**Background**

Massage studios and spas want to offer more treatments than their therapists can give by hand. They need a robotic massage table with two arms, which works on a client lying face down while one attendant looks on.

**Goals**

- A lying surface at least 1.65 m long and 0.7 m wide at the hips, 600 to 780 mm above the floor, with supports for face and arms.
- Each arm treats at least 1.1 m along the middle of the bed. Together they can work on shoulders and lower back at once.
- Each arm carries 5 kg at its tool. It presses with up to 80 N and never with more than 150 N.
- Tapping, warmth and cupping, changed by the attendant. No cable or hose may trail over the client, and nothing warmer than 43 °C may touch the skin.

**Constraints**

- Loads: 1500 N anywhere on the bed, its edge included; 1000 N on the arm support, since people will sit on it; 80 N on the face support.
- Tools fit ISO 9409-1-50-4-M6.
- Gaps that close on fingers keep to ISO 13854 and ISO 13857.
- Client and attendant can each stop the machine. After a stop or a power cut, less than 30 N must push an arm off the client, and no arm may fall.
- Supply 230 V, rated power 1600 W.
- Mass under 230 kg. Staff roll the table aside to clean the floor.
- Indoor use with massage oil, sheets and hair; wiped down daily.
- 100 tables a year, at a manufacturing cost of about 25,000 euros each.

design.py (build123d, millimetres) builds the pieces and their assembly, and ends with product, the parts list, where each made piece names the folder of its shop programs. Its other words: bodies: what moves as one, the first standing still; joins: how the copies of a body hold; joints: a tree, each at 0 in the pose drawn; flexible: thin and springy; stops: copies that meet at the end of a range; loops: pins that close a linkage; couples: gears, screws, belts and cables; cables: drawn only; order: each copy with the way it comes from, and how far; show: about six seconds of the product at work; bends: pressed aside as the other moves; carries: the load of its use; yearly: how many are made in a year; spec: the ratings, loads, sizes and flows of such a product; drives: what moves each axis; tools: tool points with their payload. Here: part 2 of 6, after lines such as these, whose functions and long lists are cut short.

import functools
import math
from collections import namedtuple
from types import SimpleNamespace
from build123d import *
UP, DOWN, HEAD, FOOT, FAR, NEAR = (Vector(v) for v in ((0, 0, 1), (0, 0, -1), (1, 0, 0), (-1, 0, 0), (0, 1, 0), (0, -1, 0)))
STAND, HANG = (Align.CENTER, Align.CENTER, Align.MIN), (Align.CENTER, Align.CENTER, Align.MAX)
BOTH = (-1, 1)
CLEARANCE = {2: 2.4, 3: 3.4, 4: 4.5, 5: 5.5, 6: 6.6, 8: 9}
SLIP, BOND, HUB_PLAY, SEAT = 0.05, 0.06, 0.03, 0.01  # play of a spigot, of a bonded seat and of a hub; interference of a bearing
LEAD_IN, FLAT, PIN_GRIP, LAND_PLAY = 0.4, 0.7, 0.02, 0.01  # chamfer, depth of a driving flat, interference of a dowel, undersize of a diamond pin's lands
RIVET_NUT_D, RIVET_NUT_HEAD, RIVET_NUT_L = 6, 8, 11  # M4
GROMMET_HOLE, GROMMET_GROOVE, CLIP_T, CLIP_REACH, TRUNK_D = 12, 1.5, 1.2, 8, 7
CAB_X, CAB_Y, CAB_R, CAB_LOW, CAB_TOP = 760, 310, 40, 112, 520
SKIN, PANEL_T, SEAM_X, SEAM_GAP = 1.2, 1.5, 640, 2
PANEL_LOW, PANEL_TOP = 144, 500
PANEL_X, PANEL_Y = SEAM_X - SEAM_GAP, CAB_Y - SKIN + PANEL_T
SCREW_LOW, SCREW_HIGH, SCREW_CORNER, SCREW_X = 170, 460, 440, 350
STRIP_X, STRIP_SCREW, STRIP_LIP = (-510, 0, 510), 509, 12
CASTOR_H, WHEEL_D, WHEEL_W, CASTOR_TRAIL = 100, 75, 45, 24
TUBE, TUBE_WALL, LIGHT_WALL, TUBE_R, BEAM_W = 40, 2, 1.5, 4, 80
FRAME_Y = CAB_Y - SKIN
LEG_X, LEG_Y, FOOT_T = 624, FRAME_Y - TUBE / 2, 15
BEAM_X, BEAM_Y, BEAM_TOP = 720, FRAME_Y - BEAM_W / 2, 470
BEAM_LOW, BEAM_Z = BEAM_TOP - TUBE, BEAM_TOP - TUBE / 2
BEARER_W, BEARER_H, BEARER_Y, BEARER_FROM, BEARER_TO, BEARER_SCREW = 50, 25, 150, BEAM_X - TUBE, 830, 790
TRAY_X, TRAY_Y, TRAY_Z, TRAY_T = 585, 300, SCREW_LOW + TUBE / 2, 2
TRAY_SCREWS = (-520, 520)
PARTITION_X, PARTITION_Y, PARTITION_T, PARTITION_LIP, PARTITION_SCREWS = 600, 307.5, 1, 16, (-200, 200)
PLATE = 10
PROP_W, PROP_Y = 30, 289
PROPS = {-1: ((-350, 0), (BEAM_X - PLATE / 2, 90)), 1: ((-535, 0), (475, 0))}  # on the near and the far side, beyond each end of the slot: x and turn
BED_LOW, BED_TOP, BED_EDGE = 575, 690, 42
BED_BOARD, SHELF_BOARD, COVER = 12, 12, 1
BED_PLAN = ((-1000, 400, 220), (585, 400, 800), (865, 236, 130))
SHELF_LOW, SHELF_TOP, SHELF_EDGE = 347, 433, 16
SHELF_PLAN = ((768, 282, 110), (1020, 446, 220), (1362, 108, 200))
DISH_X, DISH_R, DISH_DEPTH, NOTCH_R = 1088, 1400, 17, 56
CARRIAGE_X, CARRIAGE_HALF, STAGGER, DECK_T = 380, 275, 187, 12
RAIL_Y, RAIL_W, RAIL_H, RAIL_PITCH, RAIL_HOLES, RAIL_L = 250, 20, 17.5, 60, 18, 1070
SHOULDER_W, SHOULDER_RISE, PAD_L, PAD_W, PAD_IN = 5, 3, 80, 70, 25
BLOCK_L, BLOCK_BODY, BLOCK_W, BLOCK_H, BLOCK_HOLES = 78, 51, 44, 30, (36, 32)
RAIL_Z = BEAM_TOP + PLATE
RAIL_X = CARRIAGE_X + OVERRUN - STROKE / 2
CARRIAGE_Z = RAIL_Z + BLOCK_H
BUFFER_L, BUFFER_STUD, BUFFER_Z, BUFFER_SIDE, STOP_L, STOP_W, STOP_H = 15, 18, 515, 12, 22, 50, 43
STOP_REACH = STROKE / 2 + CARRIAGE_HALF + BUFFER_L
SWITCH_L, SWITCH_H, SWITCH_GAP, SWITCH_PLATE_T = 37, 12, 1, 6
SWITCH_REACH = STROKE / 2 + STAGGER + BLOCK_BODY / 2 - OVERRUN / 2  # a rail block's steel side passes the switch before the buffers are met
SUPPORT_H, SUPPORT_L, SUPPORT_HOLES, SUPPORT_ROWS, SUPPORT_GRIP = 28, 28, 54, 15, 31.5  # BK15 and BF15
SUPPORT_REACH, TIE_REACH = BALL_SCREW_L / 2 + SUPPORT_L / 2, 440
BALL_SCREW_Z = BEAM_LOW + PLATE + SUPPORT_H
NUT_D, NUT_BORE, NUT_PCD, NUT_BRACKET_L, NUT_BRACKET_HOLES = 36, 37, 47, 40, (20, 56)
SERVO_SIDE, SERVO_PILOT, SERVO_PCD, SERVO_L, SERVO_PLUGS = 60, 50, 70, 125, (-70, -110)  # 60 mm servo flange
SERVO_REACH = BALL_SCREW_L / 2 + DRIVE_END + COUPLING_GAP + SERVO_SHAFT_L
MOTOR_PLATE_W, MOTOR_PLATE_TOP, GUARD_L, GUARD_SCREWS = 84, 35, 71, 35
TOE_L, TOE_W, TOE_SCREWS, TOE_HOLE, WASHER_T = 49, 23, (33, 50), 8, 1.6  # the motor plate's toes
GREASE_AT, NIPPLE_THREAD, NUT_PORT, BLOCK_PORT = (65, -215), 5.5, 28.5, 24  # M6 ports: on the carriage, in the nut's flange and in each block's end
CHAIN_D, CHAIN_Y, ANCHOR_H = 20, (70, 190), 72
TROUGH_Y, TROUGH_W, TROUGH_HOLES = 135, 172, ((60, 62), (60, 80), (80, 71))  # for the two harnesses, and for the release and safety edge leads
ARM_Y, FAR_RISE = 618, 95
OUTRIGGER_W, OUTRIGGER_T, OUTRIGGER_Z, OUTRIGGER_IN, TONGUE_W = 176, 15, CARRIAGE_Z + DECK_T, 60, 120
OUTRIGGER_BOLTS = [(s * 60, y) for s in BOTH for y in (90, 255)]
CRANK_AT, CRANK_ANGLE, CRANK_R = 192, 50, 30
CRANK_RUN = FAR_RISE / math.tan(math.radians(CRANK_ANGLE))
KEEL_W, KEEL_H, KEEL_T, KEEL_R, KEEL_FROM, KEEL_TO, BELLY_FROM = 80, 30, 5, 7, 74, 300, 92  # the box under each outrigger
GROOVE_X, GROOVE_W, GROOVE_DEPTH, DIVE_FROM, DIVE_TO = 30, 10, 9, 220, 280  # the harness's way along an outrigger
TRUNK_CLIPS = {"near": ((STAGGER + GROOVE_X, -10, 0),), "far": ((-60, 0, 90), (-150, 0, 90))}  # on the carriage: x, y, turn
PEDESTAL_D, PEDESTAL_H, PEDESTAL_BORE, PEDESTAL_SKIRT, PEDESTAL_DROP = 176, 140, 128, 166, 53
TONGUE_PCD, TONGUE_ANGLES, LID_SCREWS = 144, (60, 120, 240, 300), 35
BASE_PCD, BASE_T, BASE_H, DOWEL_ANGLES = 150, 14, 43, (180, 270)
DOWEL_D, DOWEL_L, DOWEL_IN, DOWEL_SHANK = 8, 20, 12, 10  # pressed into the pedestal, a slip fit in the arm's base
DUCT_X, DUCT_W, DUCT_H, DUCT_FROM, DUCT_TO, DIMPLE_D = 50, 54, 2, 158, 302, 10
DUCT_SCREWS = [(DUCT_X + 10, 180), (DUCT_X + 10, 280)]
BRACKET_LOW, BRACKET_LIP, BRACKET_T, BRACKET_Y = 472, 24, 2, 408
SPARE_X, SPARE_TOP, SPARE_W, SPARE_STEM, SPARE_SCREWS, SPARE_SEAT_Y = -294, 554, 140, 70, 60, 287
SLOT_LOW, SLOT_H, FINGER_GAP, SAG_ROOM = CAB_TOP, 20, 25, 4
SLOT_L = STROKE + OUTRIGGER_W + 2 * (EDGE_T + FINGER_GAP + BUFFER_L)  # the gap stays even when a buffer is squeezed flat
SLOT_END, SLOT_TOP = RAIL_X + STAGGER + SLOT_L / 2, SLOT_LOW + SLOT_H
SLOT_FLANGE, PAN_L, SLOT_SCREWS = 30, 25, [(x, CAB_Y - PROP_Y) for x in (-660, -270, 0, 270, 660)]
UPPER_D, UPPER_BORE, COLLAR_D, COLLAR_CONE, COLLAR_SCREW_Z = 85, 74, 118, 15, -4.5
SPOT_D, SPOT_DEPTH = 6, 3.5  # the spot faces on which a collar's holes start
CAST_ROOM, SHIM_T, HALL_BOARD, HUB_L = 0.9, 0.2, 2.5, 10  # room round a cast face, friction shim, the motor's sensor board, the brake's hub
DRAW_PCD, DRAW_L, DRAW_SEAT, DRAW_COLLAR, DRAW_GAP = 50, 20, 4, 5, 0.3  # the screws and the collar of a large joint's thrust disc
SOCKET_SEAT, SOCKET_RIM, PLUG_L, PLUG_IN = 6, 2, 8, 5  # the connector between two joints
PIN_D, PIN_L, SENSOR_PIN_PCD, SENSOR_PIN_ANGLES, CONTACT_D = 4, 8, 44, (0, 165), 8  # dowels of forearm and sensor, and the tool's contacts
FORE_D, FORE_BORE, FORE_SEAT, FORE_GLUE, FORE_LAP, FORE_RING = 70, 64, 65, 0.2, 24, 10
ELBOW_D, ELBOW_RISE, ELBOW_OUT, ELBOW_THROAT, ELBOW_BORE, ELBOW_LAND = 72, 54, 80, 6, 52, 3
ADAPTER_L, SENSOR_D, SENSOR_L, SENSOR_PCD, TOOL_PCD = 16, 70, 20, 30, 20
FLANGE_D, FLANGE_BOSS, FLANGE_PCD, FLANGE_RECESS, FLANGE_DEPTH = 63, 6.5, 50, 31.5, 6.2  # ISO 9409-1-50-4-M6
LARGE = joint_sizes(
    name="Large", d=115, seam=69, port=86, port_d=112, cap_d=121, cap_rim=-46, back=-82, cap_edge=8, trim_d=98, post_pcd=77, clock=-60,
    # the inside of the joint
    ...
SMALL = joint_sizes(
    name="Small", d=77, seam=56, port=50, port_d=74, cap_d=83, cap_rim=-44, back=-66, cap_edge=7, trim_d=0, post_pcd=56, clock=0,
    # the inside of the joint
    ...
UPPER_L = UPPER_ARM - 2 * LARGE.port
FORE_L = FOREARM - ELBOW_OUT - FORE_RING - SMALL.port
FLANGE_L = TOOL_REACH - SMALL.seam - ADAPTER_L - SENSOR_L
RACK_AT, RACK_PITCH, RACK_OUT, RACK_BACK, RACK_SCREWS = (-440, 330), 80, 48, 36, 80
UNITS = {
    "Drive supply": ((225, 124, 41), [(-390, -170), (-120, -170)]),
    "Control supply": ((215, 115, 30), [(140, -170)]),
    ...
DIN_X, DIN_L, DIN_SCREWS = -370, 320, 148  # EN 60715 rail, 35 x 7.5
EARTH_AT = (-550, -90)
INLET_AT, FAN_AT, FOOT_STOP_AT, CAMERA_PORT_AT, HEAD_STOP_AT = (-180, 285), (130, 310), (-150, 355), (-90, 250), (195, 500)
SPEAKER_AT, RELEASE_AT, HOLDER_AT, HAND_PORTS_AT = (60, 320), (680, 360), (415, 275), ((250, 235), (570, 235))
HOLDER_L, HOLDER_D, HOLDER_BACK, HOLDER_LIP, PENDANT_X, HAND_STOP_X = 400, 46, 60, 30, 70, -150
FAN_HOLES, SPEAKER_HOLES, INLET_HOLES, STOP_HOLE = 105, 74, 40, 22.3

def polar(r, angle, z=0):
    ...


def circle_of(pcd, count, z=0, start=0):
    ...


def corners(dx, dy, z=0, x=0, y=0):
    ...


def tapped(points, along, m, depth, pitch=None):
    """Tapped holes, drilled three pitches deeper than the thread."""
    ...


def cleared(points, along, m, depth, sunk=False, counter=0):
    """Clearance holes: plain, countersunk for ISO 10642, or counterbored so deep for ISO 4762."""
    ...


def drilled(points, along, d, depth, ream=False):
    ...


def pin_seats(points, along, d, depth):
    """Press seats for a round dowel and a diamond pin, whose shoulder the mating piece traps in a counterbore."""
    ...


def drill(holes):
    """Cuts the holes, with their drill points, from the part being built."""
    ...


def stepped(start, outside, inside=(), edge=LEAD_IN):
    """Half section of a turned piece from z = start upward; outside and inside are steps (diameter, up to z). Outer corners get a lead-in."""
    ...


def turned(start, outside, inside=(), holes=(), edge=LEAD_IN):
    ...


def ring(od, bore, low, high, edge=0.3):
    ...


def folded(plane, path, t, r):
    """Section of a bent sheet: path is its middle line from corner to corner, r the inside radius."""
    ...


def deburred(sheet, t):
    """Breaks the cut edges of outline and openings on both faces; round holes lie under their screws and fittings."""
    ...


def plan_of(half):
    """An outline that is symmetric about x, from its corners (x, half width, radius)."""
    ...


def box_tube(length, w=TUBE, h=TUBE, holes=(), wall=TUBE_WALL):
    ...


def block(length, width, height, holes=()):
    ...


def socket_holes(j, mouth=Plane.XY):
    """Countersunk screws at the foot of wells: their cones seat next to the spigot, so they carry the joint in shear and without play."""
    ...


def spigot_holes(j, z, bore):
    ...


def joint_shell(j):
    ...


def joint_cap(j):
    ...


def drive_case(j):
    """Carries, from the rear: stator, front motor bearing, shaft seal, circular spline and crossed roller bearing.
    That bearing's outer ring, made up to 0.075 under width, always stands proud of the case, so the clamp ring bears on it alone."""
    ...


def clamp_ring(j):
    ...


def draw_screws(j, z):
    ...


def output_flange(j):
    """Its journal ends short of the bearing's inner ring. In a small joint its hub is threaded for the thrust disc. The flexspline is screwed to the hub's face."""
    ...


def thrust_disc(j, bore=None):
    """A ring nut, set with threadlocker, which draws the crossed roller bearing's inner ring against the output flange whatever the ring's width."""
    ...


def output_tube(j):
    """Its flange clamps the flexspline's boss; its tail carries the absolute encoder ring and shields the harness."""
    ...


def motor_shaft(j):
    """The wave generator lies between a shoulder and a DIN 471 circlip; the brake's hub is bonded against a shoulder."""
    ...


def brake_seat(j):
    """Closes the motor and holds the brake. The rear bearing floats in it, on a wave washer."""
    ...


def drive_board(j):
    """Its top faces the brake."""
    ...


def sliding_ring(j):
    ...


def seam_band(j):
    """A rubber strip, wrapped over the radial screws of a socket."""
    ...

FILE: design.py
def keyed_nose(j, play=0):
    with BuildSketch() as nose:
        Circle(j.boss_bore / 2 - 1.5 + play)
        with Locations((j.boss_bore / 2 - 2.5 + play, 0)):
            Rectangle(j.boss_bore, j.boss_bore, align=(Align.MIN, Align.CENTER), mode=Mode.SUBTRACT)
    return nose.sketch


def harness_socket(j):
    """Its mouth lies on z = 0."""
    with BuildPart() as socket:
        revolve(stepped(-SOCKET_RIM - SOCKET_SEAT, [(j.boss_bore - BOND, -SOCKET_RIM), (j.boss_bore + 3, 0)], edge=0.3))
        extrude(keyed_nose(j, SLIP), PLUG_IN, dir=DOWN, mode=Mode.SUBTRACT)
    return socket.part


def harness_plug(j):
    with BuildPart() as plug:
        revolve(stepped(0, [(j.boss_bore, PLUG_L - 2), (j.harness + 2, PLUG_L)], edge=0.3))
        extrude(keyed_nose(j), PLUG_IN - 0.5, dir=DOWN)
    return plug.part


def shaft_seal(j):
    return ring(j.seal_od, j.hub_d + SEAT, j.bulkhead - j.seal_w, j.bulkhead)


def output_seal(j):
    return ring(j.lip_od, j.neck + SEAT, j.roller_top + 1, j.roller_top + 1 + j.seal_w)


def tail_bush(j):
    return ring(j.tube_d + 2, j.tube_d + 0.02, j.shaft_end, j.shaft_end + 8)


def circlip(j):
    r = j.groove_d / 2
    with BuildPart() as clip:
        with BuildSketch(Plane.XY.offset(j.spline_top)):
            with Locations((-0.2 * j.clip_b, 0)):
                Circle(r + 0.8 * j.clip_b)
            Rectangle(r + j.clip_lug, 3 * j.clip_lug, align=(Align.MIN, Align.CENTER))
            Circle(r + j.clip_lug, mode=Mode.INTERSECT)
            Circle(r, mode=Mode.SUBTRACT)
            Rectangle(j.groove_d, j.clip_lug, align=(Align.MIN, Align.CENTER), mode=Mode.SUBTRACT)
            with Locations([(r + 0.3 * j.clip_lug, s * j.clip_lug) for s in BOTH]):  # for the pliers
                Circle(0.22 * j.clip_lug, mode=Mode.SUBTRACT)
        extrude(amount=j.clip_t)
    return clip.part


def friction_shim(j):
    """Lies between hub and flexspline, so that their screws carry twice the peak torque without slip."""
    with BuildPart() as shim:
        with BuildSketch():
            Circle(j.boss_d / 2)
            Circle(j.boss_bore / 2 + 0.1, mode=Mode.SUBTRACT)
            with PolarLocations(j.boss_pcd / 2, j.screws):
                Circle(CLEARANCE[j.m] / 2, mode=Mode.SUBTRACT)
        extrude(amount=SHIM_T)
    return shim.part


def harness_bush(j):
    """Lines the output tube from end to end, where the harness twists."""
    return ring(j.tube_bore - BOND, j.tube_bore - 1, j.tube_end - 0.3, j.well_floor - SOCKET_SEAT - 0.5, edge=0)


def lead_bush(j):
    return ring(j.lead_hole - BOND, j.lead_hole - 1, j.brake_top - 0.3, j.case_end + 1.8, edge=0)


def encoder_ring(j, bore, low):
    return ring(j.ring_d, bore, low, low + 4)


def encoder_reader(j, ring_low):
    """Stands on the drive board, 0.5 from its ring."""
    with BuildPart() as reader:
        with Locations((j.ring_d / 2 + 3.5, 0, j.board_top)):
            Box(6, 10, ring_low + 4 - j.board_top, align=STAND)
    return reader.part


def make_large_shell():
    return joint_shell(LARGE)


def make_large_cap():
    return joint_cap(LARGE)


def make_large_drive_case():
    return drive_case(LARGE)


def make_large_clamp_ring():
    return clamp_ring(LARGE)


def make_large_output_flange():
    return output_flange(LARGE)


def large_thrust_disc_holes():
    j, top = LARGE, LARGE.roller_low + DRAW_COLLAR
    return tapped(draw_screws(j, top), DOWN, j.m, top - j.hub_face + 2)


def make_large_thrust_disc():
    """A steel ring whose collar enters the bearing's inner ring. Eight screws at 2.4 N m draw it toward the output flange with 24 kN;
    a tilt of 150 N m needs 9.2 kN to keep the seat shut."""
    j, top = LARGE, LARGE.roller_low + DRAW_COLLAR
    return turned(j.hub_face, [(j.neck, j.roller_low), (j.roller_d - SLIP, top)], [(j.hub_m + 0.4, top)], large_thrust_disc_holes(), edge=0.3)


def make_large_output_tube():
    return output_tube(LARGE)


def make_large_motor_shaft():
    return motor_shaft(LARGE)


def make_large_brake_seat():
    return brake_seat(LARGE)


def make_large_drive_board():
    return drive_board(LARGE)


def make_large_sliding_ring():
    return sliding_ring(LARGE)


def make_large_seam_band():
    return seam_band(LARGE)


def make_small_shell():
    return joint_shell(SMALL)


def make_small_cap():
    return joint_cap(SMALL)


def make_small_drive_case():
    return drive_case(SMALL)


def make_small_clamp_ring():
    return clamp_ring(SMALL)


def make_small_output_flange():
    return output_flange(SMALL)


def make_small_thrust_disc():
    return thrust_disc(SMALL)


def make_small_output_tube():
    return output_tube(SMALL)


def make_small_motor_shaft():
    return motor_shaft(SMALL)


def make_small_brake_seat():
    return brake_seat(SMALL)


def make_small_drive_board():
    return drive_board(SMALL)


def make_small_sliding_ring():
    return sliding_ring(SMALL)


def make_small_seam_band():
    return seam_band(SMALL)


# ---------------------------------------------------------------- links

BASE_MOUTH = Plane((0, 0, BASE_H), x_dir=HEAD, z_dir=DOWN)


def arm_base_holes():
    return (cleared(circle_of(BASE_PCD, 4, BASE_T, 45), DOWN, 8, BASE_T + 0.5, counter=8.5)
            + drilled([polar(BASE_PCD / 2, a, BASE_T) for a in DOWEL_ANGLES], DOWN, DOWEL_D + PIN_GRIP, BASE_T + 2, ream=True) + socket_holes(LARGE, BASE_MOUTH))


def make_arm_base():
    j = LARGE
    with BuildPart() as base:
        revolve(stepped(0, [(PEDESTAL_D, BASE_T), (j.port_d, BASE_H)], [(j.room_d - 4, BASE_H - j.socket - 5), (j.throat, BASE_H - j.socket), (j.spigot, BASE_H)], edge=0.5))
        fillet(base.edges().filter_by(GeomType.CIRCLE).sort_by_distance((j.port_d / 2, 0, BASE_T))[0], 8)
        drill(arm_base_holes())
    return base.part


def upper_arm_holes():
    return [h for z in (-LARGE.socket / 2, UPPER_L + LARGE.socket / 2) for h in spigot_holes(LARGE, z, UPPER_BORE)]


def make_upper_arm_tube():
    j, end = LARGE, UPPER_L + LARGE.socket
    return turned(-j.socket, [(j.spigot - SLIP, 1), (UPPER_D, UPPER_L - 1), (j.spigot - SLIP, end)], [(UPPER_BORE, end)], upper_arm_holes())


def collar_screws(r):
    """Place and outward direction of the three set screws that hold a collar on the tube"""
    return [(w * r + UP * COLLAR_SCREW_Z, w) for w in circle_of(2, 3, start=60)]


def collar_holes():
    r, spot = UPPER_D / 2 + 9, COLLAR_D / 2 - SPOT_DEPTH
    return ([h for at, w in collar_screws(spot) for h in cleared([at], -w, 4, spot - r)]
            + [h for at, w in collar_screws(r) for h in tapped([at], -w, 4, 10.5)])


def make_collar():
    """Bright ring over the screws that join port and tube, which slides back to bare them; z points into the port."""
    j = LARGE
    with BuildPart() as collar:
        with BuildSketch(Plane.XZ) as section:
            bore, skirt = UPPER_D / 2 + 0.2, j.port_d / 2 + CAST_ROOM
            Polygon((bore, -COLLAR_CONE), (bore + 5, -COLLAR_CONE), (COLLAR_D / 2, -5), (COLLAR_D / 2, j.socket + 1), (skirt, j.socket + 1), (skirt, -0.5), (bore, -0.5), align=None)
            fillet(section.vertices().sort_by_distance((COLLAR_D / 2, -5))[0], 8)
        revolve()
        with Locations([Plane(at, z_dir=-w) for at, w in collar_screws(COLLAR_D / 2)]):
            Cylinder(SPOT_D / 2, 2 * SPOT_DEPTH, mode=Mode.SUBTRACT)
        drill(collar_holes())
    return collar.part


ELBOW_END = Plane(((LARGE.d - 1) / 2 + ELBOW_THROAT, 0, ELBOW_RISE), x_dir=DOWN, z_dir=HEAD)


def elbow_bend(low, first, last, bulge=0):
    """Flows round the corner, from a circle over the socket to one round the forearm's axis."""
    end, pull = ELBOW_END.origin.X, 0.55
    sides = [(1, 0), (1, 1), (0, 1), (-1, 1), (-1, 0), (-1, -1), (0, -1), (1, -1), (1, 0)]

    def rail(u, v):
        a, b = Vector(u * first / 2, v * first / 2, low), Vector(end, v * last / 2, ELBOW_RISE - u * last / 2)
        return [a, a + UP * pull * (b.Z - low) + Vector(u, v) * bulge, b + FOOT * pull * (end - a.X - u * bulge), b]
    weights = [[w] * 4 for w in (1, math.sqrt(0.5), 1)]
    patches = [Face.make_bezier_surface([rail(*side) for side in sides[k:k + 3]], weights) for k in (0, 2, 4, 6)]
    rims = [[e for p in patches for e in p.edges() if abs(plane.to_local_coords(e @ 0.5).Z) < 1e-6] for plane in (Plane.XY.offset(low), ELBOW_END)]
    return Solid(Shell(patches + [Face(Wire(rim)) for rim in rims]))


@functools.cache
def elbow_skin():
    return elbow_bend(LARGE.socket, LARGE.d - 1, ELBOW_D)


@functools.cache
def elbow_room():
    return elbow_bend(LARGE.socket + ELBOW_LAND, LARGE.throat + 1, ELBOW_BORE + 1, 17)


def clocking_hole(centre, out):
    """For the dowel that clocks a bonded spigot of the forearm, and keeps it should the bond fail."""
    return drilled([Vector(centre) + out * (FORE_SEAT - FORE_GLUE) / 2], -out, PIN_D - PIN_GRIP, PIN_L + 1, ream=True)


def elbow_holes():
    return socket_holes(LARGE) + clocking_hole((ELBOW_OUT + FORE_LAP / 2, 0, ELBOW_RISE), UP)


def make_elbow():
    j, straight = LARGE, ELBOW_OUT - ELBOW_END.origin.X
    with BuildPart() as elbow:
        add(elbow_skin())
        Cylinder(j.port_d / 2, j.socket, align=STAND)
        with Locations(ELBOW_END):
            Cylinder(ELBOW_D / 2 - 0.5, straight, align=STAND)
            Cylinder((FORE_SEAT - FORE_GLUE) / 2, straight + FORE_LAP, align=STAND)
        chamfer(elbow.edges().sort_by(Axis.X)[-1], LEAD_IN)
        add(elbow_room(), mode=Mode.SUBTRACT)
        with Locations(ELBOW_END):
            Cylinder(ELBOW_BORE / 2, straight + FORE_LAP, align=STAND, mode=Mode.SUBTRACT)
        Cylinder(j.throat / 2, j.socket + ELBOW_LAND, align=STAND, mode=Mode.SUBTRACT)
        Cylinder(j.spigot / 2, j.socket, align=STAND, mode=Mode.SUBTRACT)
        Cone(j.spigot / 2 + LEAD_IN, j.spigot / 2, LEAD_IN, align=STAND, mode=Mode.SUBTRACT)
        drill(elbow_holes())
    return elbow.part


def forearm_tube_holes():
    return drilled([(FORE_D / 2, 0, z) for z in (FORE_LAP / 2, FORE_L - FORE_LAP / 2)], FOOT, PIN_D + 0.1, 5)


def make_forearm_tube():
    """Both ends are bored for their spigots"""
    return turned(0, [(FORE_D, FORE_L)], [(FORE_SEAT, FORE_LAP + 1), (FORE_BORE, FORE_L - FORE_LAP - 1), (FORE_SEAT, FORE_L)], forearm_tube_holes())


def forearm_end_holes():
    return spigot_holes(SMALL, SMALL.socket / 2, SMALL.pocket) + clocking_hole((0, 0, -FORE_RING - FORE_LAP / 2), FOOT)


def make_forearm_end():
    """Its web holds the harness's socket for the first wrist joint"""
    j, web = SMALL, SMALL.well_floor - SMALL.seam
    outside = [(FORE_SEAT - FORE_GLUE, -FORE_RING), (j.d, -0.3), (j.spigot - SLIP, j.socket)]
    return turned(-FORE_RING - FORE_LAP, outside, [(FORE_SEAT - 10, web - SOCKET_SEAT), (j.boss_bore, web), (j.pocket, j.socket)], forearm_end_holes())


def sensor_pins(z):
    """They are not opposite, so that sensor, contacts and flange go together one way only."""
    return [polar(SENSOR_PIN_PCD / 2, a, z) for a in SENSOR_PIN_ANGLES]


def sensor_adapter_holes():
    floor = ADAPTER_L - SMALL.socket
    return (cleared(circle_of(SENSOR_PCD, 4, ADAPTER_L, 45), DOWN, 4, floor + 0.5) + socket_holes(SMALL)
            + pin_seats(sensor_pins(ADAPTER_L), DOWN, PIN_D, floor + 2))


def make_sensor_adapter():
    return turned(0, [(SMALL.port_d, ADAPTER_L)], [(SMALL.spigot, SMALL.socket), (14, ADAPTER_L)], sensor_adapter_holes())


def force_sensor_holes():
    return tapped(circle_of(SENSOR_PCD, 4, 0, 45), UP, 4, 7) + tapped(circle_of(TOOL_PCD, 4, SENSOR_L), DOWN, 4, 7)


def make_force_sensor():
    dowels = drilled(sensor_pins(0), UP, PIN_D + PIN_GRIP, 5) + drilled(sensor_pins(SENSOR_L), DOWN, PIN_D + PIN_GRIP, 5)
    return turned(0, [(SENSOR_D, SENSOR_L)], holes=force_sensor_holes() + dowels, edge=0.5)


def make_tool_contact():
    """The sensor's stem, with four flat contacts in the floor of the tool flange's recess."""
    top = FLANGE_L - FLANGE_DEPTH
    with BuildPart() as stem:
        revolve(stepped(0, [(CONTACT_D - 0.2, top)], edge=0.3))
        with Locations(circle_of(CONTACT_D / 2, 4, top)):
            Hole(1.1, 0.2)
    return stem.part


def tool_flange_holes():
    floor = FLANGE_L - FLANGE_DEPTH
    return (tapped(circle_of(FLANGE_PCD, 4, FLANGE_L, 45), DOWN, 6, FLANGE_L + 2) + drilled([(0, FLANGE_PCD / 2, FLANGE_L)], DOWN, 6, 9, ream=True)
            + cleared(circle_of(TOOL_PCD, 4, floor), DOWN, 4, floor + 0.5, sunk=True) + pin_seats(sensor_pins(0), UP, PIN_D, 6))


def make_tool_flange():
    outside = [(SENSOR_D, FLANGE_L - FLANGE_BOSS), (FLANGE_D, FLANGE_L)]
    return turned(0, outside, [(CONTACT_D, FLANGE_L - FLANGE_DEPTH), (FLANGE_RECESS, FLANGE_L)], tool_flange_holes(), edge=0.5)


# ---------------------------------------------------------------- frame; tubes lie along x, with the panel's side at -y

def panel_screws():
    """(x, z) of a service panel's screws: into the top beam, the low beam and the legs."""
    return ([(s * LEG_X, SCREW_CORNER) for s in BOTH] + [(x, SCREW_HIGH) for x in (-SCREW_X, 0, SCREW_X)],
            [(s * SCREW_X, SCREW_LOW) for s in BOTH], [(s * LEG_X, SCREW_LOW) for s in BOTH])


def rivet_nut_holes(points, along):
    return [h._replace(sink=RIVET_NUT_HEAD) for h in drilled(points, along, RIVET_NUT_D, TUBE_WALL + 1)]


def top_beam_holes():
    return rivet_nut_holes([(x, -BEAM_W / 2, z - BEAM_Z) for x, z in panel_screws()[0]], FAR)


def make_top_beam():
    return box_tube(2 * BEAM_X, BEAM_W, holes=top_beam_holes())


def low_beam_holes():
    return rivet_nut_holes([(x, -TUBE / 2, 0) for x, _ in panel_screws()[1]], FAR) + rivet_nut_holes([(x, 0, TUBE / 2) for x in TRAY_SCREWS], DOWN)


def make_low_beam():
    return box_tube(2 * LEG_X - TUBE, holes=low_beam_holes(), wall=LIGHT_WALL)


LEG_Z = (CASTOR_H + FOOT_T + BEAM_LOW) / 2


def leg_holes():
    return rivet_nut_holes([(SCREW_LOW - LEG_Z, -TUBE / 2, 0)], FAR)


def make_leg():
    return box_tube(BEAM_LOW - CASTOR_H - FOOT_T, holes=leg_holes())


def make_cross_tie():
    return box_tube(2 * LEG_Y - TUBE, wall=LIGHT_WALL)


def slide_tie_holes():
    return rivet_nut_holes([(x, 0, -TUBE / 2) for x in PARTITION_SCREWS], UP)


def make_slide_tie():
    return box_tube(2 * LEG_Y - TUBE, holes=slide_tie_holes())


def make_end_tie():
    return box_tube(2 * BEAM_Y - BEAM_W)


def make_bed_post():
    return box_tube(BED_LOW - BEARER_H - BEAM_TOP)


BEARER_X = (BEARER_FROM + BEARER_TO) / 2


def bed_bearer_holes():
    """The screw passes the lower wall and bears on the upper one. It lies outside the cabinet, so the bed lifts off the slide with nothing else undone."""
    under = [Vector(BEARER_SCREW - BEARER_X, 0, -BEARER_H / 2)]
    return drilled(under, UP, 13, TUBE_WALL + 1) + cleared([p + UP * BEARER_H for p in under], DOWN, 6, TUBE_WALL + 1)


def make_bed_bearer():
    return box_tube(BEARER_TO - BEARER_FROM, BEARER_W, BEARER_H, bed_bearer_holes())


def make_bed_prop():
    """Carries the bed's side next to a slot. Its top is milled with the rail seats, so the slot's gap owes nothing to the welding."""
    return block(PROP_W, PLATE, BED_LOW - BEAM_TOP)


def foot_plate_holes():
    return tapped([(0, 0, 0)], UP, 12, FOOT_T + 4)


def make_foot_plate():
    return block(TUBE, TUBE, FOOT_T, foot_plate_holes())


def rail_screws(z):
    return [Vector(RAIL_PITCH * (k - (RAIL_HOLES - 1) / 2), 0, z) for k in range(RAIL_HOLES)]


def stop_screws(z, x=0):
    return [Vector(x + s * 5.5, 0, z) for s in BOTH]


def rail_seat_holes():
    return tapped(rail_screws(PLATE) + stop_screws(PLATE, -STOP_REACH - STOP_L / 2), DOWN, 5, PLATE + 2)


def make_rail_seat():
    """Seat and datum shoulder are milled on the welded frame, in one clamping with the ball screw's pads, and are left bare of coat."""
    with BuildPart() as seat:
        with Locations((RAIL_L / 2, -RAIL_W / 2 - SHOULDER_W, 0)):
            Box(RAIL_L / 2 + STOP_REACH + STOP_L + 3, RAIL_W + SHOULDER_W, PLATE, align=(Align.MAX, Align.MIN, Align.MIN))
            Box(RAIL_L, SHOULDER_W, PLATE + SHOULDER_RISE, align=(Align.MAX, Align.MIN, Align.MIN))
        drill(rail_seat_holes())
    return seat.part


def stop_block_holes():
    """y points to the middle of the table."""
    return (tapped([(-STOP_L / 2, BUFFER_SIDE, BUFFER_Z - RAIL_Z)], HEAD, 6, STOP_L + 2) + tapped([p + FAR * STOP_W / 2 for p in stop_screws(SWITCH_H)], NEAR, 4, 8)
            + cleared(stop_screws(STOP_H), DOWN, 5, STOP_H + 1))


def make_stop_block():
    return block(STOP_L, STOP_W, STOP_H, stop_block_holes())


SWITCH_X = SWITCH_REACH - STOP_REACH - STOP_L / 2


def switch_plate_holes():
    return cleared(stop_screws(0), UP, 4, SWITCH_PLATE_T + 1) + tapped([(SWITCH_X, 0, 0)], UP, 8, SWITCH_PLATE_T + 2, pitch=1)


def make_switch_plate():
    with BuildPart() as plate:
        with BuildSketch():
            with Locations((SWITCH_X / 2, 0)):
                RectangleRounded(STOP_L + 2 - SWITCH_X, 20, 4)
        extrude(amount=SWITCH_PLATE_T)
        drill(switch_plate_holes())
    return plate.part


def support_pad_holes():
    toes = [Vector(p.Z + TIE_REACH - SERVO_REACH - PAD_IN, p.X, PLATE) for p in toe_screws()]
    return tapped(corners(SUPPORT_ROWS, SUPPORT_HOLES, PLATE, TIE_REACH - SUPPORT_REACH - PAD_IN) + toes, DOWN, 6, PLATE + 2)


def make_support_pad():
    return block(PAD_L, PAD_W, PLATE, support_pad_holes())


def guard_screws(y):
    return [Vector(s * GUARD_SCREWS, y, PLATE / 2) for s in BOTH]


def make_coupling_guard():
    x, top, low = MOTOR_PLATE_W / 2 + 4, MOTOR_PLATE_TOP + SKIN / 2, 1 - SUPPORT_H - PLATE
    with BuildPart() as guard:
        extrude(folded(Plane.XY, [(-x, low), (-x, top), (x, top), (x, low)], SKIN, SKIN), GUARD_L, dir=UP)
        drill(cleared(guard_screws(MOTOR_PLATE_TOP), FAR, 4, SKIN))
    return guard.part


def toe_screws(lift=0):
    return [Vector(s * SUPPORT_HOLES / 2, PLATE - SUPPORT_H + lift, z) for s in BOTH for z in TOE_SCREWS]


def motor_plate_holes():
    return (tapped(circle_of(SERVO_PCD, 4, 0, 45), UP, 5, PLATE + 2) + tapped(guard_screws(MOTOR_PLATE_TOP), NEAR, 4, 8.5)
            + drilled(toe_screws(), NEAR, TOE_HOLE, PLATE + 1))


def make_motor_plate():
    """Origin on the servo's axis, y up. Its toes stand on the fixed support's own pad, which gives the height;
    their wide holes let the coupling find the line sideways before the screws are tightened."""
    with BuildPart() as plate:
        with BuildSketch():
            RectangleRounded(MOTOR_PLATE_W, 2 * MOTOR_PLATE_TOP, 4)
            Circle((SERVO_PILOT + HUB_PLAY) / 2, mode=Mode.SUBTRACT)
        extrude(amount=PLATE)
        chamfer(plate.faces().sort_by(Axis.Z)[0].inner_wires()[0].edges(), LEAD_IN)
        with BuildSketch(Plane.XY.offset(PLATE)):
            with Locations([(s * (MOTOR_PLATE_W - TOE_W) / 2, PLATE / 2 - SUPPORT_H) for s in BOTH]):
                Rectangle(TOE_W, PLATE)
        extrude(amount=TOE_L)
        drill(motor_plate_holes())
    return plate.part


def strip_lug_holes():
    return tapped([(0, -PLATE / 2, STRIP_SCREW - BEAM_TOP)], FAR, 4, PLATE + 2)


def make_strip_lug():
    return block(25, PLATE, CAB_TOP - BEAM_TOP - 4, strip_lug_holes())


def bracket_seat_holes():
    return tapped([(s * 20, 0, OUTRIGGER_Z - BEAM_TOP) for s in BOTH], DOWN, 8, 16)


def make_bracket_seat():
    return block(SPARE_STEM, 20, OUTRIGGER_Z - BEAM_TOP, bracket_seat_holes())


# ---------------------------------------------------------------- cabinet sheet

def end_shell():
    """An end of the cabinet with its two round corners; the outer face lies on x = 0."""
    x, y = -SKIN / 2, CAB_Y - SKIN / 2
    path = [(SEAM_X - CAB_X, -y), (x, -y), (x, y), (SEAM_X - CAB_X, y)]
    with BuildPart() as shell:
        extrude(folded(Plane.XY.offset(CAB_LOW), path, SKIN, CAB_R - SKIN), BED_LOW - SEAM_GAP - CAB_LOW, dir=UP)
        with Locations((SLOT_END - CAB_X, 0, CAB_TOP)):  # the slot guards end here
            Box(CAB_X, 3 * CAB_Y, CAB_TOP, align=(Align.MAX, Align.CENTER, Align.MIN), mode=Mode.SUBTRACT)
        with Locations([(0, s * BEARER_Y, BED_LOW - BEARER_H - 1) for s in BOTH]):
            Box(10, BEARER_W + 2, BEARER_H, align=STAND, mode=Mode.SUBTRACT)
    return shell.part


def raw_head_shell():
    with BuildPart() as shell:
        add(end_shell())
        drill(drilled([(0, *HEAD_STOP_AT)], FOOT, STOP_HOLE, SKIN) + drilled([(RELEASE_AT[0] - CAB_X, CAB_Y, RELEASE_AT[1])], NEAR, STOP_HOLE, SKIN))  # for two buttons
    return shell.part


def make_head_shell():
    return deburred(raw_head_shell(), SKIN)


def raw_foot_shell():
    with BuildPart() as shell:
        add(end_shell())
        with BuildSketch(Plane((0, 0, 0), x_dir=NEAR, z_dir=FOOT)):  # openings for inlet, fan, stop button and ports
            with Locations(INLET_AT):
                RectangleRounded(27.5, 47.5, 1.5)
                with GridLocations(INLET_HOLES, 1, 2, 1):
                    Circle(CLEARANCE[3] / 2)
            with Locations(FAN_AT):
                with GridLocations(FAN_HOLES, FAN_HOLES, 2, 2):
                    Circle(CLEARANCE[4] / 2)
                with GridLocations(1, 9, 1, 10):
                    SlotOverall(88, 5)
            with Locations(FOOT_STOP_AT, CAMERA_PORT_AT):
                Circle(STOP_HOLE / 2)
        extrude(amount=SKIN, mode=Mode.SUBTRACT)
    return shell.part


def make_foot_shell():
    return deburred(raw_foot_shell(), SKIN)


def raw_end_plate():
    """Four of these floor and roof the cabinet's ends: the mains compartment is metal all round, and the fan draws its air along the units"""
    with BuildPart() as plate:
        with BuildSketch():
            RectangleRounded(2 * (CAB_X - SKIN), 2 * FRAME_Y - 1, CAB_R)
            split(bisect_by=Plane.YZ.offset(LEG_X - TUBE))
            with Locations([(LEG_X - TUBE / 2, s * LEG_Y) for s in BOTH]):
                Rectangle(2 * TUBE, TUBE + 1, mode=Mode.SUBTRACT)
        extrude(amount=PARTITION_T)
    return plate.part


def make_end_plate():
    return deburred(raw_end_plate(), PARTITION_T)


def panel_outline():
    with BuildSketch() as outline:
        with Locations((0, (PANEL_LOW + PANEL_TOP) / 2)):
            RectangleRounded(2 * PANEL_X, PANEL_TOP - PANEL_LOW, 2)
        with Locations([at for row in panel_screws() for at in row]):
            Circle(2.5, mode=Mode.SUBTRACT)
    return outline.sketch


def raw_service_panel():
    with BuildPart() as panel:
        extrude(panel_outline(), PANEL_T)
    return panel.part


def make_service_panel():
    return deburred(raw_service_panel(), PANEL_T)


def raw_control_panel():
    """The far side's panel, seen from inside"""
    with BuildPart() as panel:
        extrude(panel_outline(), PANEL_T)
        with BuildSketch():
            hung = [(x + p.X, z + p.Z) for (x, z), screws in ((RACK_AT, rack_screws()), (HOLDER_AT, holder_screws())) for p in screws]
            with Locations(*corners(SPEAKER_HOLES, SPEAKER_HOLES, 0, *SPEAKER_AT), *hung):
                Circle(CLEARANCE[4] / 2)
            with Locations(*HAND_PORTS_AT):
                Circle(STOP_HOLE / 2)
            with Locations(SPEAKER_AT):
                with GridLocations(1, 8, 1, 7):
                    SlotOverall(56, 4)
        extrude(amount=PANEL_T, mode=Mode.SUBTRACT)
    return panel.part


def make_control_panel():
    return deburred(raw_control_panel(), PANEL_T)


def raw_sill():
    """The outer face lies on y = 0; a flange stiffens it between the legs."""
    between, top = LEG_X - TUBE / 2 - 4, PANEL_LOW - SEAM_GAP
    with BuildPart() as sill:
        path = [(SKIN / 2, top), (SKIN / 2, CAB_LOW + SKIN / 2), (16, CAB_LOW + SKIN / 2)]
        extrude(folded(Plane.YZ, path, SKIN, SKIN), between, both=True)
        with BuildSketch(Plane.XZ):
            for s in BOTH:
                Polygon(*[(s * x, z) for x, z in ((between, top), (between, CAB_LOW + 5), (between + 2, CAB_LOW + 5), (between + 2, CAB_LOW), (PANEL_X, CAB_LOW), (PANEL_X, top))][::s], align=None)
        extrude(amount=SKIN, dir=FAR)
    return sill.part


def make_sill():
    return deburred(raw_sill(), SKIN)


def raw_top_strip():
    with BuildPart() as strip:
        path = [(SKIN / 2, PANEL_TOP + SEAM_GAP), (SKIN / 2, SLOT_LOW - SKIN / 2), (STRIP_LIP, SLOT_LOW - SKIN / 2)]
        extrude(folded(Plane.YZ, path, SKIN, SKIN), PANEL_X, both=True)
        drill(cleared([(x, 0, STRIP_SCREW) for x in STRIP_X], FAR, 4, SKIN))
    return strip.part


def make_top_strip():
    return deburred(raw_top_strip(), SKIN)


def slot_guard(side, *openings):
    """An angle under the bed board that closes the cabinet's side but for its openings (middle, length); the outer face lies on y = 0"""
    t = PANEL_T
    with BuildPart() as guard:
        extrude(folded(Plane.YZ, [(t / 2, SLOT_LOW + SAG_ROOM), (t / 2, BED_LOW - t / 2), (SLOT_FLANGE, BED_LOW - t / 2)], t, t), SLOT_END - SEAM_GAP, both=True)
        for middle, length in openings:
            with Locations((middle, 0, SLOT_TOP)):
                Box(length, SLOT_FLANGE, SLOT_H, align=HANG, mode=Mode.SUBTRACT)
        with Locations([Pos(-side * x, CAB_Y - PROP_Y + PLATE / 2, BED_LOW) for x, turn in PROPS[side] if not turn]):  # the props pass the flange
            Box(PROP_W + 2 * SEAM_GAP, 2 * (PLATE + SEAM_GAP), PLATE, mode=Mode.SUBTRACT)
        drill(cleared([(x, y, BED_LOW) for x, y in SLOT_SCREWS], DOWN, 4, t))
    return guard.part


def raw_near_slot_guard():
    return slot_guard(-1, (RAIL_X + STAGGER, SLOT_L), (SPARE_X, SPARE_STEM + 2 * SEAM_GAP))


def make_near_slot_guard():
    return deburred(raw_near_slot_guard(), PANEL_T)

def raw_far_slot_guard():
    return slot_guard(1, (STAGGER - RAIL_X, SLOT_L))


def make_far_slot_guard():
    return deburred(raw_far_slot_guard(), PANEL_T)


def partition_screws():
    return [Vector(RAIL_X + e * TIE_REACH, y) for e in BOTH for y in PARTITION_SCREWS]


def partition_ways():
    """Where the harnesses, the release and safety edge leads, the servo's two cables, and last the leads of the two limit switches and of the head's stop button pass."""
    past_tie = RAIL_X + TIE_REACH + TUBE / 2 + GROMMET_HOLE
    return ([(RAIL_X + x, y) for x, y in TROUGH_HOLES] + [(SERVO_FACE.position.X + z, 0) for z in SERVO_PLUGS]
            + [(switch_drop(-1).X, switch_drop(-1).Y), (past_tie, switch_drop(1).Y), (past_tie, HEAD_STOP_AT[0])])


def make_partition():
    """The metal roof of the mains compartment, and a drip tray under the slide"""
    t, y = PARTITION_T, PARTITION_Y - PARTITION_T / 2
    with BuildPart() as partition:
        extrude(folded(Plane.YZ, [(-y, PARTITION_LIP), (-y, t / 2), (y, t / 2), (y, PARTITION_LIP)], t, t), PARTITION_X, both=True)
        with Locations(partition_screws()):
            Hole(2.5)
        with Locations(partition_ways()):
            Hole(GROMMET_HOLE / 2)
    return partition.part


def holder_screws(y=0):
    return [Vector(s * (HOLDER_L / 2 - 40), y, HOLDER_BACK - 12) for s in BOTH]


def raw_pendant_holder():
    """A trough on the far panel, open at both ends for the leads of touch panel and hand stop"""
    t, y = BRACKET_T, HOLDER_D - BRACKET_T / 2
    with BuildPart() as holder:
        extrude(folded(Plane.YZ, [(t / 2, HOLDER_BACK), (t / 2, t / 2), (y, t / 2), (y, HOLDER_LIP)], t, t), HOLDER_L / 2, both=True)
        fillet(holder.edges().filter_by(Axis.Y).filter_by_position(Axis.Z, HOLDER_LIP - 1, HOLDER_BACK + 1), 8)
        drill(cleared(holder_screws(), FAR, 4, t))
    return holder.part


def make_pendant_holder():
    return deburred(raw_pendant_holder(), BRACKET_T)


def unit_screws(size, x=0, y=0):
    """A unit's two fixing screws, across its diagonal."""
    return [Vector(x + s * size[0] * 0.32, y + s * size[1] * 0.25) for s in BOTH]


def clip_screws(clips, d, z=0):
    """Where the screws of P-clips stand; each clip is its cable's x and y, and its turn."""
    return [Vector(x, y, z) + polar(d / 2 + CLIP_REACH, turn) for x, y, turn in clips]


def raw_electrics_tray():
    with BuildPart() as tray:
        x = TRAY_X - TRAY_T / 2
        extrude(folded(Plane.XZ, [(-x, 20), (-x, TRAY_T / 2), (x, TRAY_T / 2), (x, 20)], TRAY_T, TRAY_T), TRAY_Y, both=True)
        with BuildSketch():
            fixings = [p for size, places in UNITS.values() for at in places for p in unit_screws(size, *at)]
            with Locations(*fixings, *[(x, s * LEG_Y) for x in TRAY_SCREWS for s in BOTH], *[(DIN_X + s * DIN_SCREWS, 0) for s in BOTH], EARTH_AT):
                Circle(CLEARANCE[4] / 2)
            with Locations((525, 0)):  # air intake
                with GridLocations(1, 14, 1, 22):
                    SlotOverall(70, 6)
        extrude(amount=TRAY_T, mode=Mode.SUBTRACT)
    return tray.part


def make_electrics_tray():
    return deburred(raw_electrics_tray(), TRAY_T)


def anchor_screws(y, z=0):
    return [Vector(s * 15, y, z) for s in BOTH]


def make_chain_trough():
    with BuildPart() as trough:
        y = (TROUGH_W - SKIN) / 2
        extrude(folded(Plane.YZ, [(-y, 22), (-y, SKIN / 2), (y, SKIN / 2), (y, 22)], SKIN, SKIN), TIE_REACH + 12, both=True)
        with BuildSketch():
            with Locations(anchor_screws(CHAIN_Y[0] - TROUGH_Y)):
                Circle(CLEARANCE[4] / 2)
            with Locations([(x, y - TROUGH_Y) for x, y in TROUGH_HOLES]):
                Circle(GROMMET_HOLE / 2 + 0.1)  # the coat takes up the rest
        extrude(amount=SKIN, mode=Mode.SUBTRACT)
    return trough.part


# ---------------------------------------------------------------- carriage, outriggers, pedestals

def block_screws(z):
    return [p for c in corners(2 * STAGGER, 2 * RAIL_Y) for p in corners(*BLOCK_HOLES, z, c.X, c.Y)]


def carriage_holes():
    bolts = [(s * STAGGER + x, -s * y, DECK_T) for s in BOTH for x, y in OUTRIGGER_BOLTS]
    return (cleared(block_screws(DECK_T), DOWN, 5, DECK_T, counter=5.5) + cleared(corners(*NUT_BRACKET_HOLES, DECK_T), DOWN, 6, DECK_T)
            + cleared(anchor_screws(CHAIN_Y[1], DECK_T), DOWN, 4, DECK_T) + tapped(bolts, DOWN, 8, DECK_T + 3)
            + tapped(clip_screws(TRUNK_CLIPS["near"] + TRUNK_CLIPS["far"], TRUNK_D, DECK_T), DOWN, 4, DECK_T + 2) + tapped([(*GREASE_AT, DECK_T)], DOWN, 6, DECK_T + 2))


def make_carriage():
    with BuildPart() as carriage:
        with BuildSketch():
            RectangleRounded(2 * CARRIAGE_HALF, 2 * CARRIAGE_HALF - 4, 15)
            with Locations((155, 110), (-155, -110)):
                RectangleRounded(160, 200, 20, mode=Mode.SUBTRACT)
        extrude(amount=DECK_T)
        drill(carriage_holes())
    return carriage.part


def nut_bracket_holes():
    """Origin on the ball screw's axis, which is z; y points up."""
    top = [(p.Y, CARRIAGE_Z - BALL_SCREW_Z, NUT_BRACKET_L / 2 + p.X) for p in corners(*NUT_BRACKET_HOLES)]
    return tapped(circle_of(NUT_PCD, 4, NUT_BRACKET_L, 45), DOWN, 6, 12) + tapped(top, NEAR, 6, 15)


def make_nut_bracket():
    top, low = CARRIAGE_Z - BALL_SCREW_Z, -26
    with BuildPart() as bracket:
        with BuildSketch():
            with Locations((0, (top + low) / 2)):
                RectangleRounded(72, top - low, 2)
            Circle(NUT_BORE / 2, mode=Mode.SUBTRACT)  # the nut finds the screw's line before it is tightened
        extrude(amount=NUT_BRACKET_L)
        drill(nut_bracket_holes())
    return bracket.part


OUTRIGGER_L = ARM_Y - OUTRIGGER_IN


def outrigger_holes(rise=0):
    """Origin under the pedestal's axis, y toward the table."""
    return (cleared([polar(TONGUE_PCD / 2, a, rise) for a in TONGUE_ANGLES] + [(x, ARM_Y - y, 0) for x, y in OUTRIGGER_BOLTS], UP, 8, OUTRIGGER_T + 1)
            + tapped([(s * LID_SCREWS, 0, rise) for s in BOTH], UP, 4, 10) + tapped([(0, 0, rise)], UP, 20, OUTRIGGER_T + 3, pitch=1.5))


def tray_screws(z=0):
    return [Vector(s * 66, ARM_Y - BRACKET_Y - 14, z) for s in BOTH]


def near_outrigger_holes():
    duct = [h._replace(sink=DIMPLE_D) for h in tapped([(x, y, OUTRIGGER_T) for x, y in DUCT_SCREWS], DOWN, 4, 9.5)]
    return outrigger_holes() + tapped(tray_screws(), UP, 4, 7.2) + duct


def outrigger_plan(shoulder):
    with BuildSketch() as plan:
        Circle(PEDESTAL_SKIRT / 2 - 0.5)
        Rectangle(TONGUE_W, PEDESTAL_D, mode=Mode.INTERSECT)
        Rectangle(TONGUE_W, OUTRIGGER_L, align=(Align.CENTER, Align.MIN))
        with Locations((0, (shoulder + OUTRIGGER_L) / 2)):
            RectangleRounded(OUTRIGGER_W, OUTRIGGER_L - shoulder, 4)
    return plan.sketch


def near_plate():
    with BuildPart() as plate:
        extrude(outrigger_plan(66), OUTRIGGER_T)
    return plate.part


def far_plate():
    """Cranked up beside the bed"""
    z = OUTRIGGER_T / 2
    path = [(OUTRIGGER_L + 1, z), (CRANK_AT, z), (CRANK_AT - CRANK_RUN, z + FAR_RISE), (-PEDESTAL_D / 2, z + FAR_RISE)]
    with BuildPart() as plate:
        extrude(folded(Plane.YZ, path, OUTRIGGER_T, CRANK_R), OUTRIGGER_W, both=True)
        extrude(outrigger_plan(CRANK_AT + 19), 2 * FAR_RISE, both=True, mode=Mode.INTERSECT)
    return plate.part


def outrigger(plate, holes):
    """The harness passes the cabinet's slot sunk in a groove, and then dives into the keel"""
    with BuildPart() as piece:
        add(deburred(plate, OUTRIGGER_T))
        for end, depth in ((OUTRIGGER_L, GROOVE_DEPTH), (DIVE_TO, OUTRIGGER_T)):
            with BuildSketch(Plane.XY.offset(OUTRIGGER_T)):
                SlotCenterPoint((GROOVE_X, (DIVE_FROM + end) / 2), (GROOVE_X, end), GROOVE_W)
            extrude(amount=-depth, mode=Mode.SUBTRACT)
        drill(holes)
    return piece.part


def make_near_outrigger():
    return outrigger(near_plate(), near_outrigger_holes())


def make_far_outrigger():
    return outrigger(far_plate(), outrigger_holes(FAR_RISE))


def make_near_keel():
    """A channel that is welded under the outrigger and makes a closed box of it, stiff in bending and in twist"""
    with BuildPart() as keel:
        with Locations((0, KEEL_FROM, 0)):
            Box(KEEL_W, KEEL_TO - KEEL_FROM, KEEL_H, align=(Align.CENTER, Align.MIN, Align.MAX))
            Box(KEEL_W - 2 * KEEL_T, KEEL_TO, KEEL_H - KEEL_T, align=(Align.CENTER, Align.MIN, Align.MAX), mode=Mode.SUBTRACT)
    return keel.part


def make_keel_cheek():
    """Two of these and a belly make the far outrigger's box; x runs along the outrigger"""
    knee, deep = CRANK_AT - OUTRIGGER_T / 2 * math.tan(math.radians(CRANK_ANGLE / 2)), KEEL_H - KEEL_T
    bends = {(knee, 0): CRANK_R + OUTRIGGER_T, (knee - CRANK_RUN, FAR_RISE): CRANK_R}
    heel = (BELLY_FROM + CRANK_RUN, -deep)
    with BuildPart() as cheek:
        with BuildSketch() as side:
            Polygon((KEEL_TO, -deep), (KEEL_TO, 0), *bends, (KEEL_FROM, FAR_RISE), (KEEL_FROM, FAR_RISE - deep), (BELLY_FROM, FAR_RISE - deep), heel, align=None)
            for corner, r in {**bends, heel: KEEL_R}.items():
                fillet(side.vertices().sort_by_distance(corner)[0], r)
        extrude(amount=KEEL_T)
    return cheek.part


def make_keel_belly():
    heel = Vector(BELLY_FROM + CRANK_RUN - KEEL_T / 2 * math.tan(math.radians(CRANK_ANGLE / 2)), KEEL_T / 2 - KEEL_H)
    tip = Vector(BELLY_FROM, FAR_RISE + KEEL_T - KEEL_H) - polar(KEEL_T / 2, 90 - CRANK_ANGLE)
    with BuildPart() as belly:
        extrude(folded(Plane.YZ, [(KEEL_TO, heel.Y), heel, tip], KEEL_T, KEEL_R), KEEL_W / 2, both=True)
    return belly.part


def bracket_tray(top, flange=0):
    """Floor with two lips and an end wall, whose outer face lies on y = 0."""
    t, half, depth = BRACKET_T, OUTRIGGER_W / 2, BRACKET_Y - CAB_Y - 5
    with BuildPart() as tray:
        x = half - t / 2
        extrude(folded(Plane.XZ.offset(-3 * t), [(-x, BRACKET_LIP), (-x, t / 2), (x, t / 2), (x, BRACKET_LIP)], t, t), depth - 3 * t, dir=FAR)
        path = [(4 * t, t / 2), (t / 2, t / 2)] + ([(t / 2, top - t / 2), (-flange, top - t / 2)] if flange else [(t / 2, top)])
        with BuildPart():
            extrude(folded(Plane.YZ, path, t, t), half, both=True)
            with Locations([(s * half, 0, 0) for s in BOTH]):  # corner reliefs
                Box(6 * t, 10 * t, 6 * t, mode=Mode.SUBTRACT)
        drill(drilled([(s * (half - 14), 0, 14) for s in BOTH], FAR, 4, t))
    return tray.part


def make_outrigger_tray():
    top = OUTRIGGER_Z - BRACKET_LOW + 8
    with BuildPart() as tray:
        add(bracket_tray(top, 22))
        with Locations((0, 0, top)):  # the keel passes here
            Box(KEEL_W + 2 * KEEL_T, KEEL_W, KEEL_H + SEAM_GAP, align=HANG, mode=Mode.SUBTRACT)
        drill(cleared([p - FAR * (ARM_Y - BRACKET_Y) for p in tray_screws(top)], DOWN, 4, BRACKET_T))
    return tray.part


def make_spare_tray():
    with BuildPart() as tray:
        add(bracket_tray(SPARE_TOP - BRACKET_LOW))
        drill(cleared([(s * SPARE_SCREWS, 0, OUTRIGGER_Z + DECK_T / 2 - BRACKET_LOW) for s in BOTH], FAR, 6, BRACKET_T))
    return tray.part


SPARE_L = BRACKET_Y - BRACKET_T - SPARE_SEAT_Y + 10


def spare_arm_holes():
    return (tapped([(s * SPARE_SCREWS, -SPARE_L / 2, DECK_T / 2) for s in BOTH], FAR, 6, 12)
            + cleared([(h.at.X, SPARE_L / 2 - 10, DECK_T) for h in bracket_seat_holes()], DOWN, 8, DECK_T + 1))


def make_spare_arm():
    """Only its stem enters the cabinet, out of a finger's reach from the slot"""
    with BuildPart() as arm:
        with BuildSketch():
            Rectangle(SPARE_STEM, SPARE_L)
            with Locations((0, -SPARE_L / 2)):
                Rectangle(SPARE_W, BRACKET_Y - CAB_Y - 5, align=(Align.CENTER, Align.MIN))
        extrude(amount=DECK_T)
        drill(spare_arm_holes())
    return arm.part


def make_cable_duct():
    """A flat cover over the harness where it dives through the outrigger. It passes 36 under the bed's edge."""
    with BuildPart() as duct:
        with BuildSketch():
            with Locations((DUCT_X, (DUCT_FROM + DUCT_TO) / 2)):
                RectangleRounded(DUCT_W, DUCT_TO - DUCT_FROM, 4)
        extrude(amount=DUCT_H)
        fillet(duct.edges().group_by(Axis.Z)[-1], 1)
        with Locations(DUCT_SCREWS):  # dimples sink the screws' heads into the outrigger
            Cone(DIMPLE_D / 2 - 1.6, DIMPLE_D / 2 - 0.1, 1.5, align=HANG)
        drill(cleared([(x, y, DUCT_H) for x, y in DUCT_SCREWS], DOWN, 4, 2 * DUCT_H, sunk=True))
    return duct.part


def pedestal_holes():
    return (tapped(circle_of(BASE_PCD, 4, PEDESTAL_H, 45), DOWN, 8, 18) + pin_seats([polar(BASE_PCD / 2, a, PEDESTAL_H) for a in DOWEL_ANGLES], DOWN, DOWEL_D, DOWEL_IN + 2)
            + tapped([polar(TONGUE_PCD / 2, a, PEDESTAL_DROP) for a in TONGUE_ANGLES], UP, 8, 18))


def make_pedestal():
    with BuildPart() as drum:
        revolve(stepped(0, [(PEDESTAL_D, PEDESTAL_H)], [(PEDESTAL_SKIRT, PEDESTAL_DROP), (PEDESTAL_BORE, PEDESTAL_H)], edge=0.6))
        Box(TONGUE_W + 1, PEDESTAL_D, PEDESTAL_DROP, align=(Align.CENTER, Align.MIN, Align.MIN), mode=Mode.SUBTRACT)  # the outrigger enters here
        drill(pedestal_holes())
    return drum.part


def make_pedestal_lid():
    """Closes the pedestal from below, and fills its notch under the outrigger"""
    high = PEDESTAL_DROP - OUTRIGGER_T
    with BuildPart() as lid:
        Cylinder(PEDESTAL_D / 2 - 2, 3, align=HANG)
        fillet(lid.edges().sort_by(Axis.Z)[0], 2)
        with BuildSketch():
            Circle(PEDESTAL_D / 2 - 2)
            Circle(PEDESTAL_D / 2 - 4.5, mode=Mode.SUBTRACT)
            Rectangle(TONGUE_W, PEDESTAL_D, align=(Align.CENTER, Align.MIN), mode=Mode.INTERSECT)
        extrude(amount=high - 0.5)
        with Locations((0, PEDESTAL_D / 2, high)):
            Box(KEEL_W + 2 * KEEL_T, KEEL_W, KEEL_H + 1, align=HANG, mode=Mode.SUBTRACT)
        screws = [Vector(s * LID_SCREWS, 0, 0) for s in BOTH]
        with Locations(screws):
            Cylinder(6.5, high, align=STAND)
        drill(cleared([p + DOWN * 3 for p in screws], UP, 4, high + 3, counter=high - 1))
    return lid.part


# ---------------------------------------------------------------- upholstery: a board, moulded foam and a stretched cover

def bed_plan(inset=0):
    with BuildSketch() as plan:
        add(plan_of(BED_PLAN))
        if inset:
            offset(amount=-inset)
    return plan.sketch


def shelf_plan(inset=0):
    rear = SHELF_PLAN[0][0]
    with BuildSketch() as plan:
        add(plan_of(SHELF_PLAN))
        with Locations((rear, 0)):
            Circle(NOTCH_R, mode=Mode.SUBTRACT)
        fillet([plan.vertices().sort_by_distance((rear, s * NOTCH_R))[0] for s in BOTH], SHELF_EDGE + 6)
        if inset:
            offset(amount=-inset)
    return plan.sketch


def padding(plan, board, height, edge, with_board):
    """The padded form over a board whose underside lies on z = 0."""
    with BuildPart() as pad:
        extrude(Pos(0, 0, board) * plan, height - board, taper=1)
        fillet(pad.edges().group_by(Axis.Z)[-1], edge)
        if with_board:
            extrude(plan, board)
    return pad.part


@functools.cache
def bed_form(inset, with_board=True):
    return padding(bed_plan(inset), BED_BOARD, BED_TOP - BED_LOW - inset, BED_EDGE - inset, with_board)
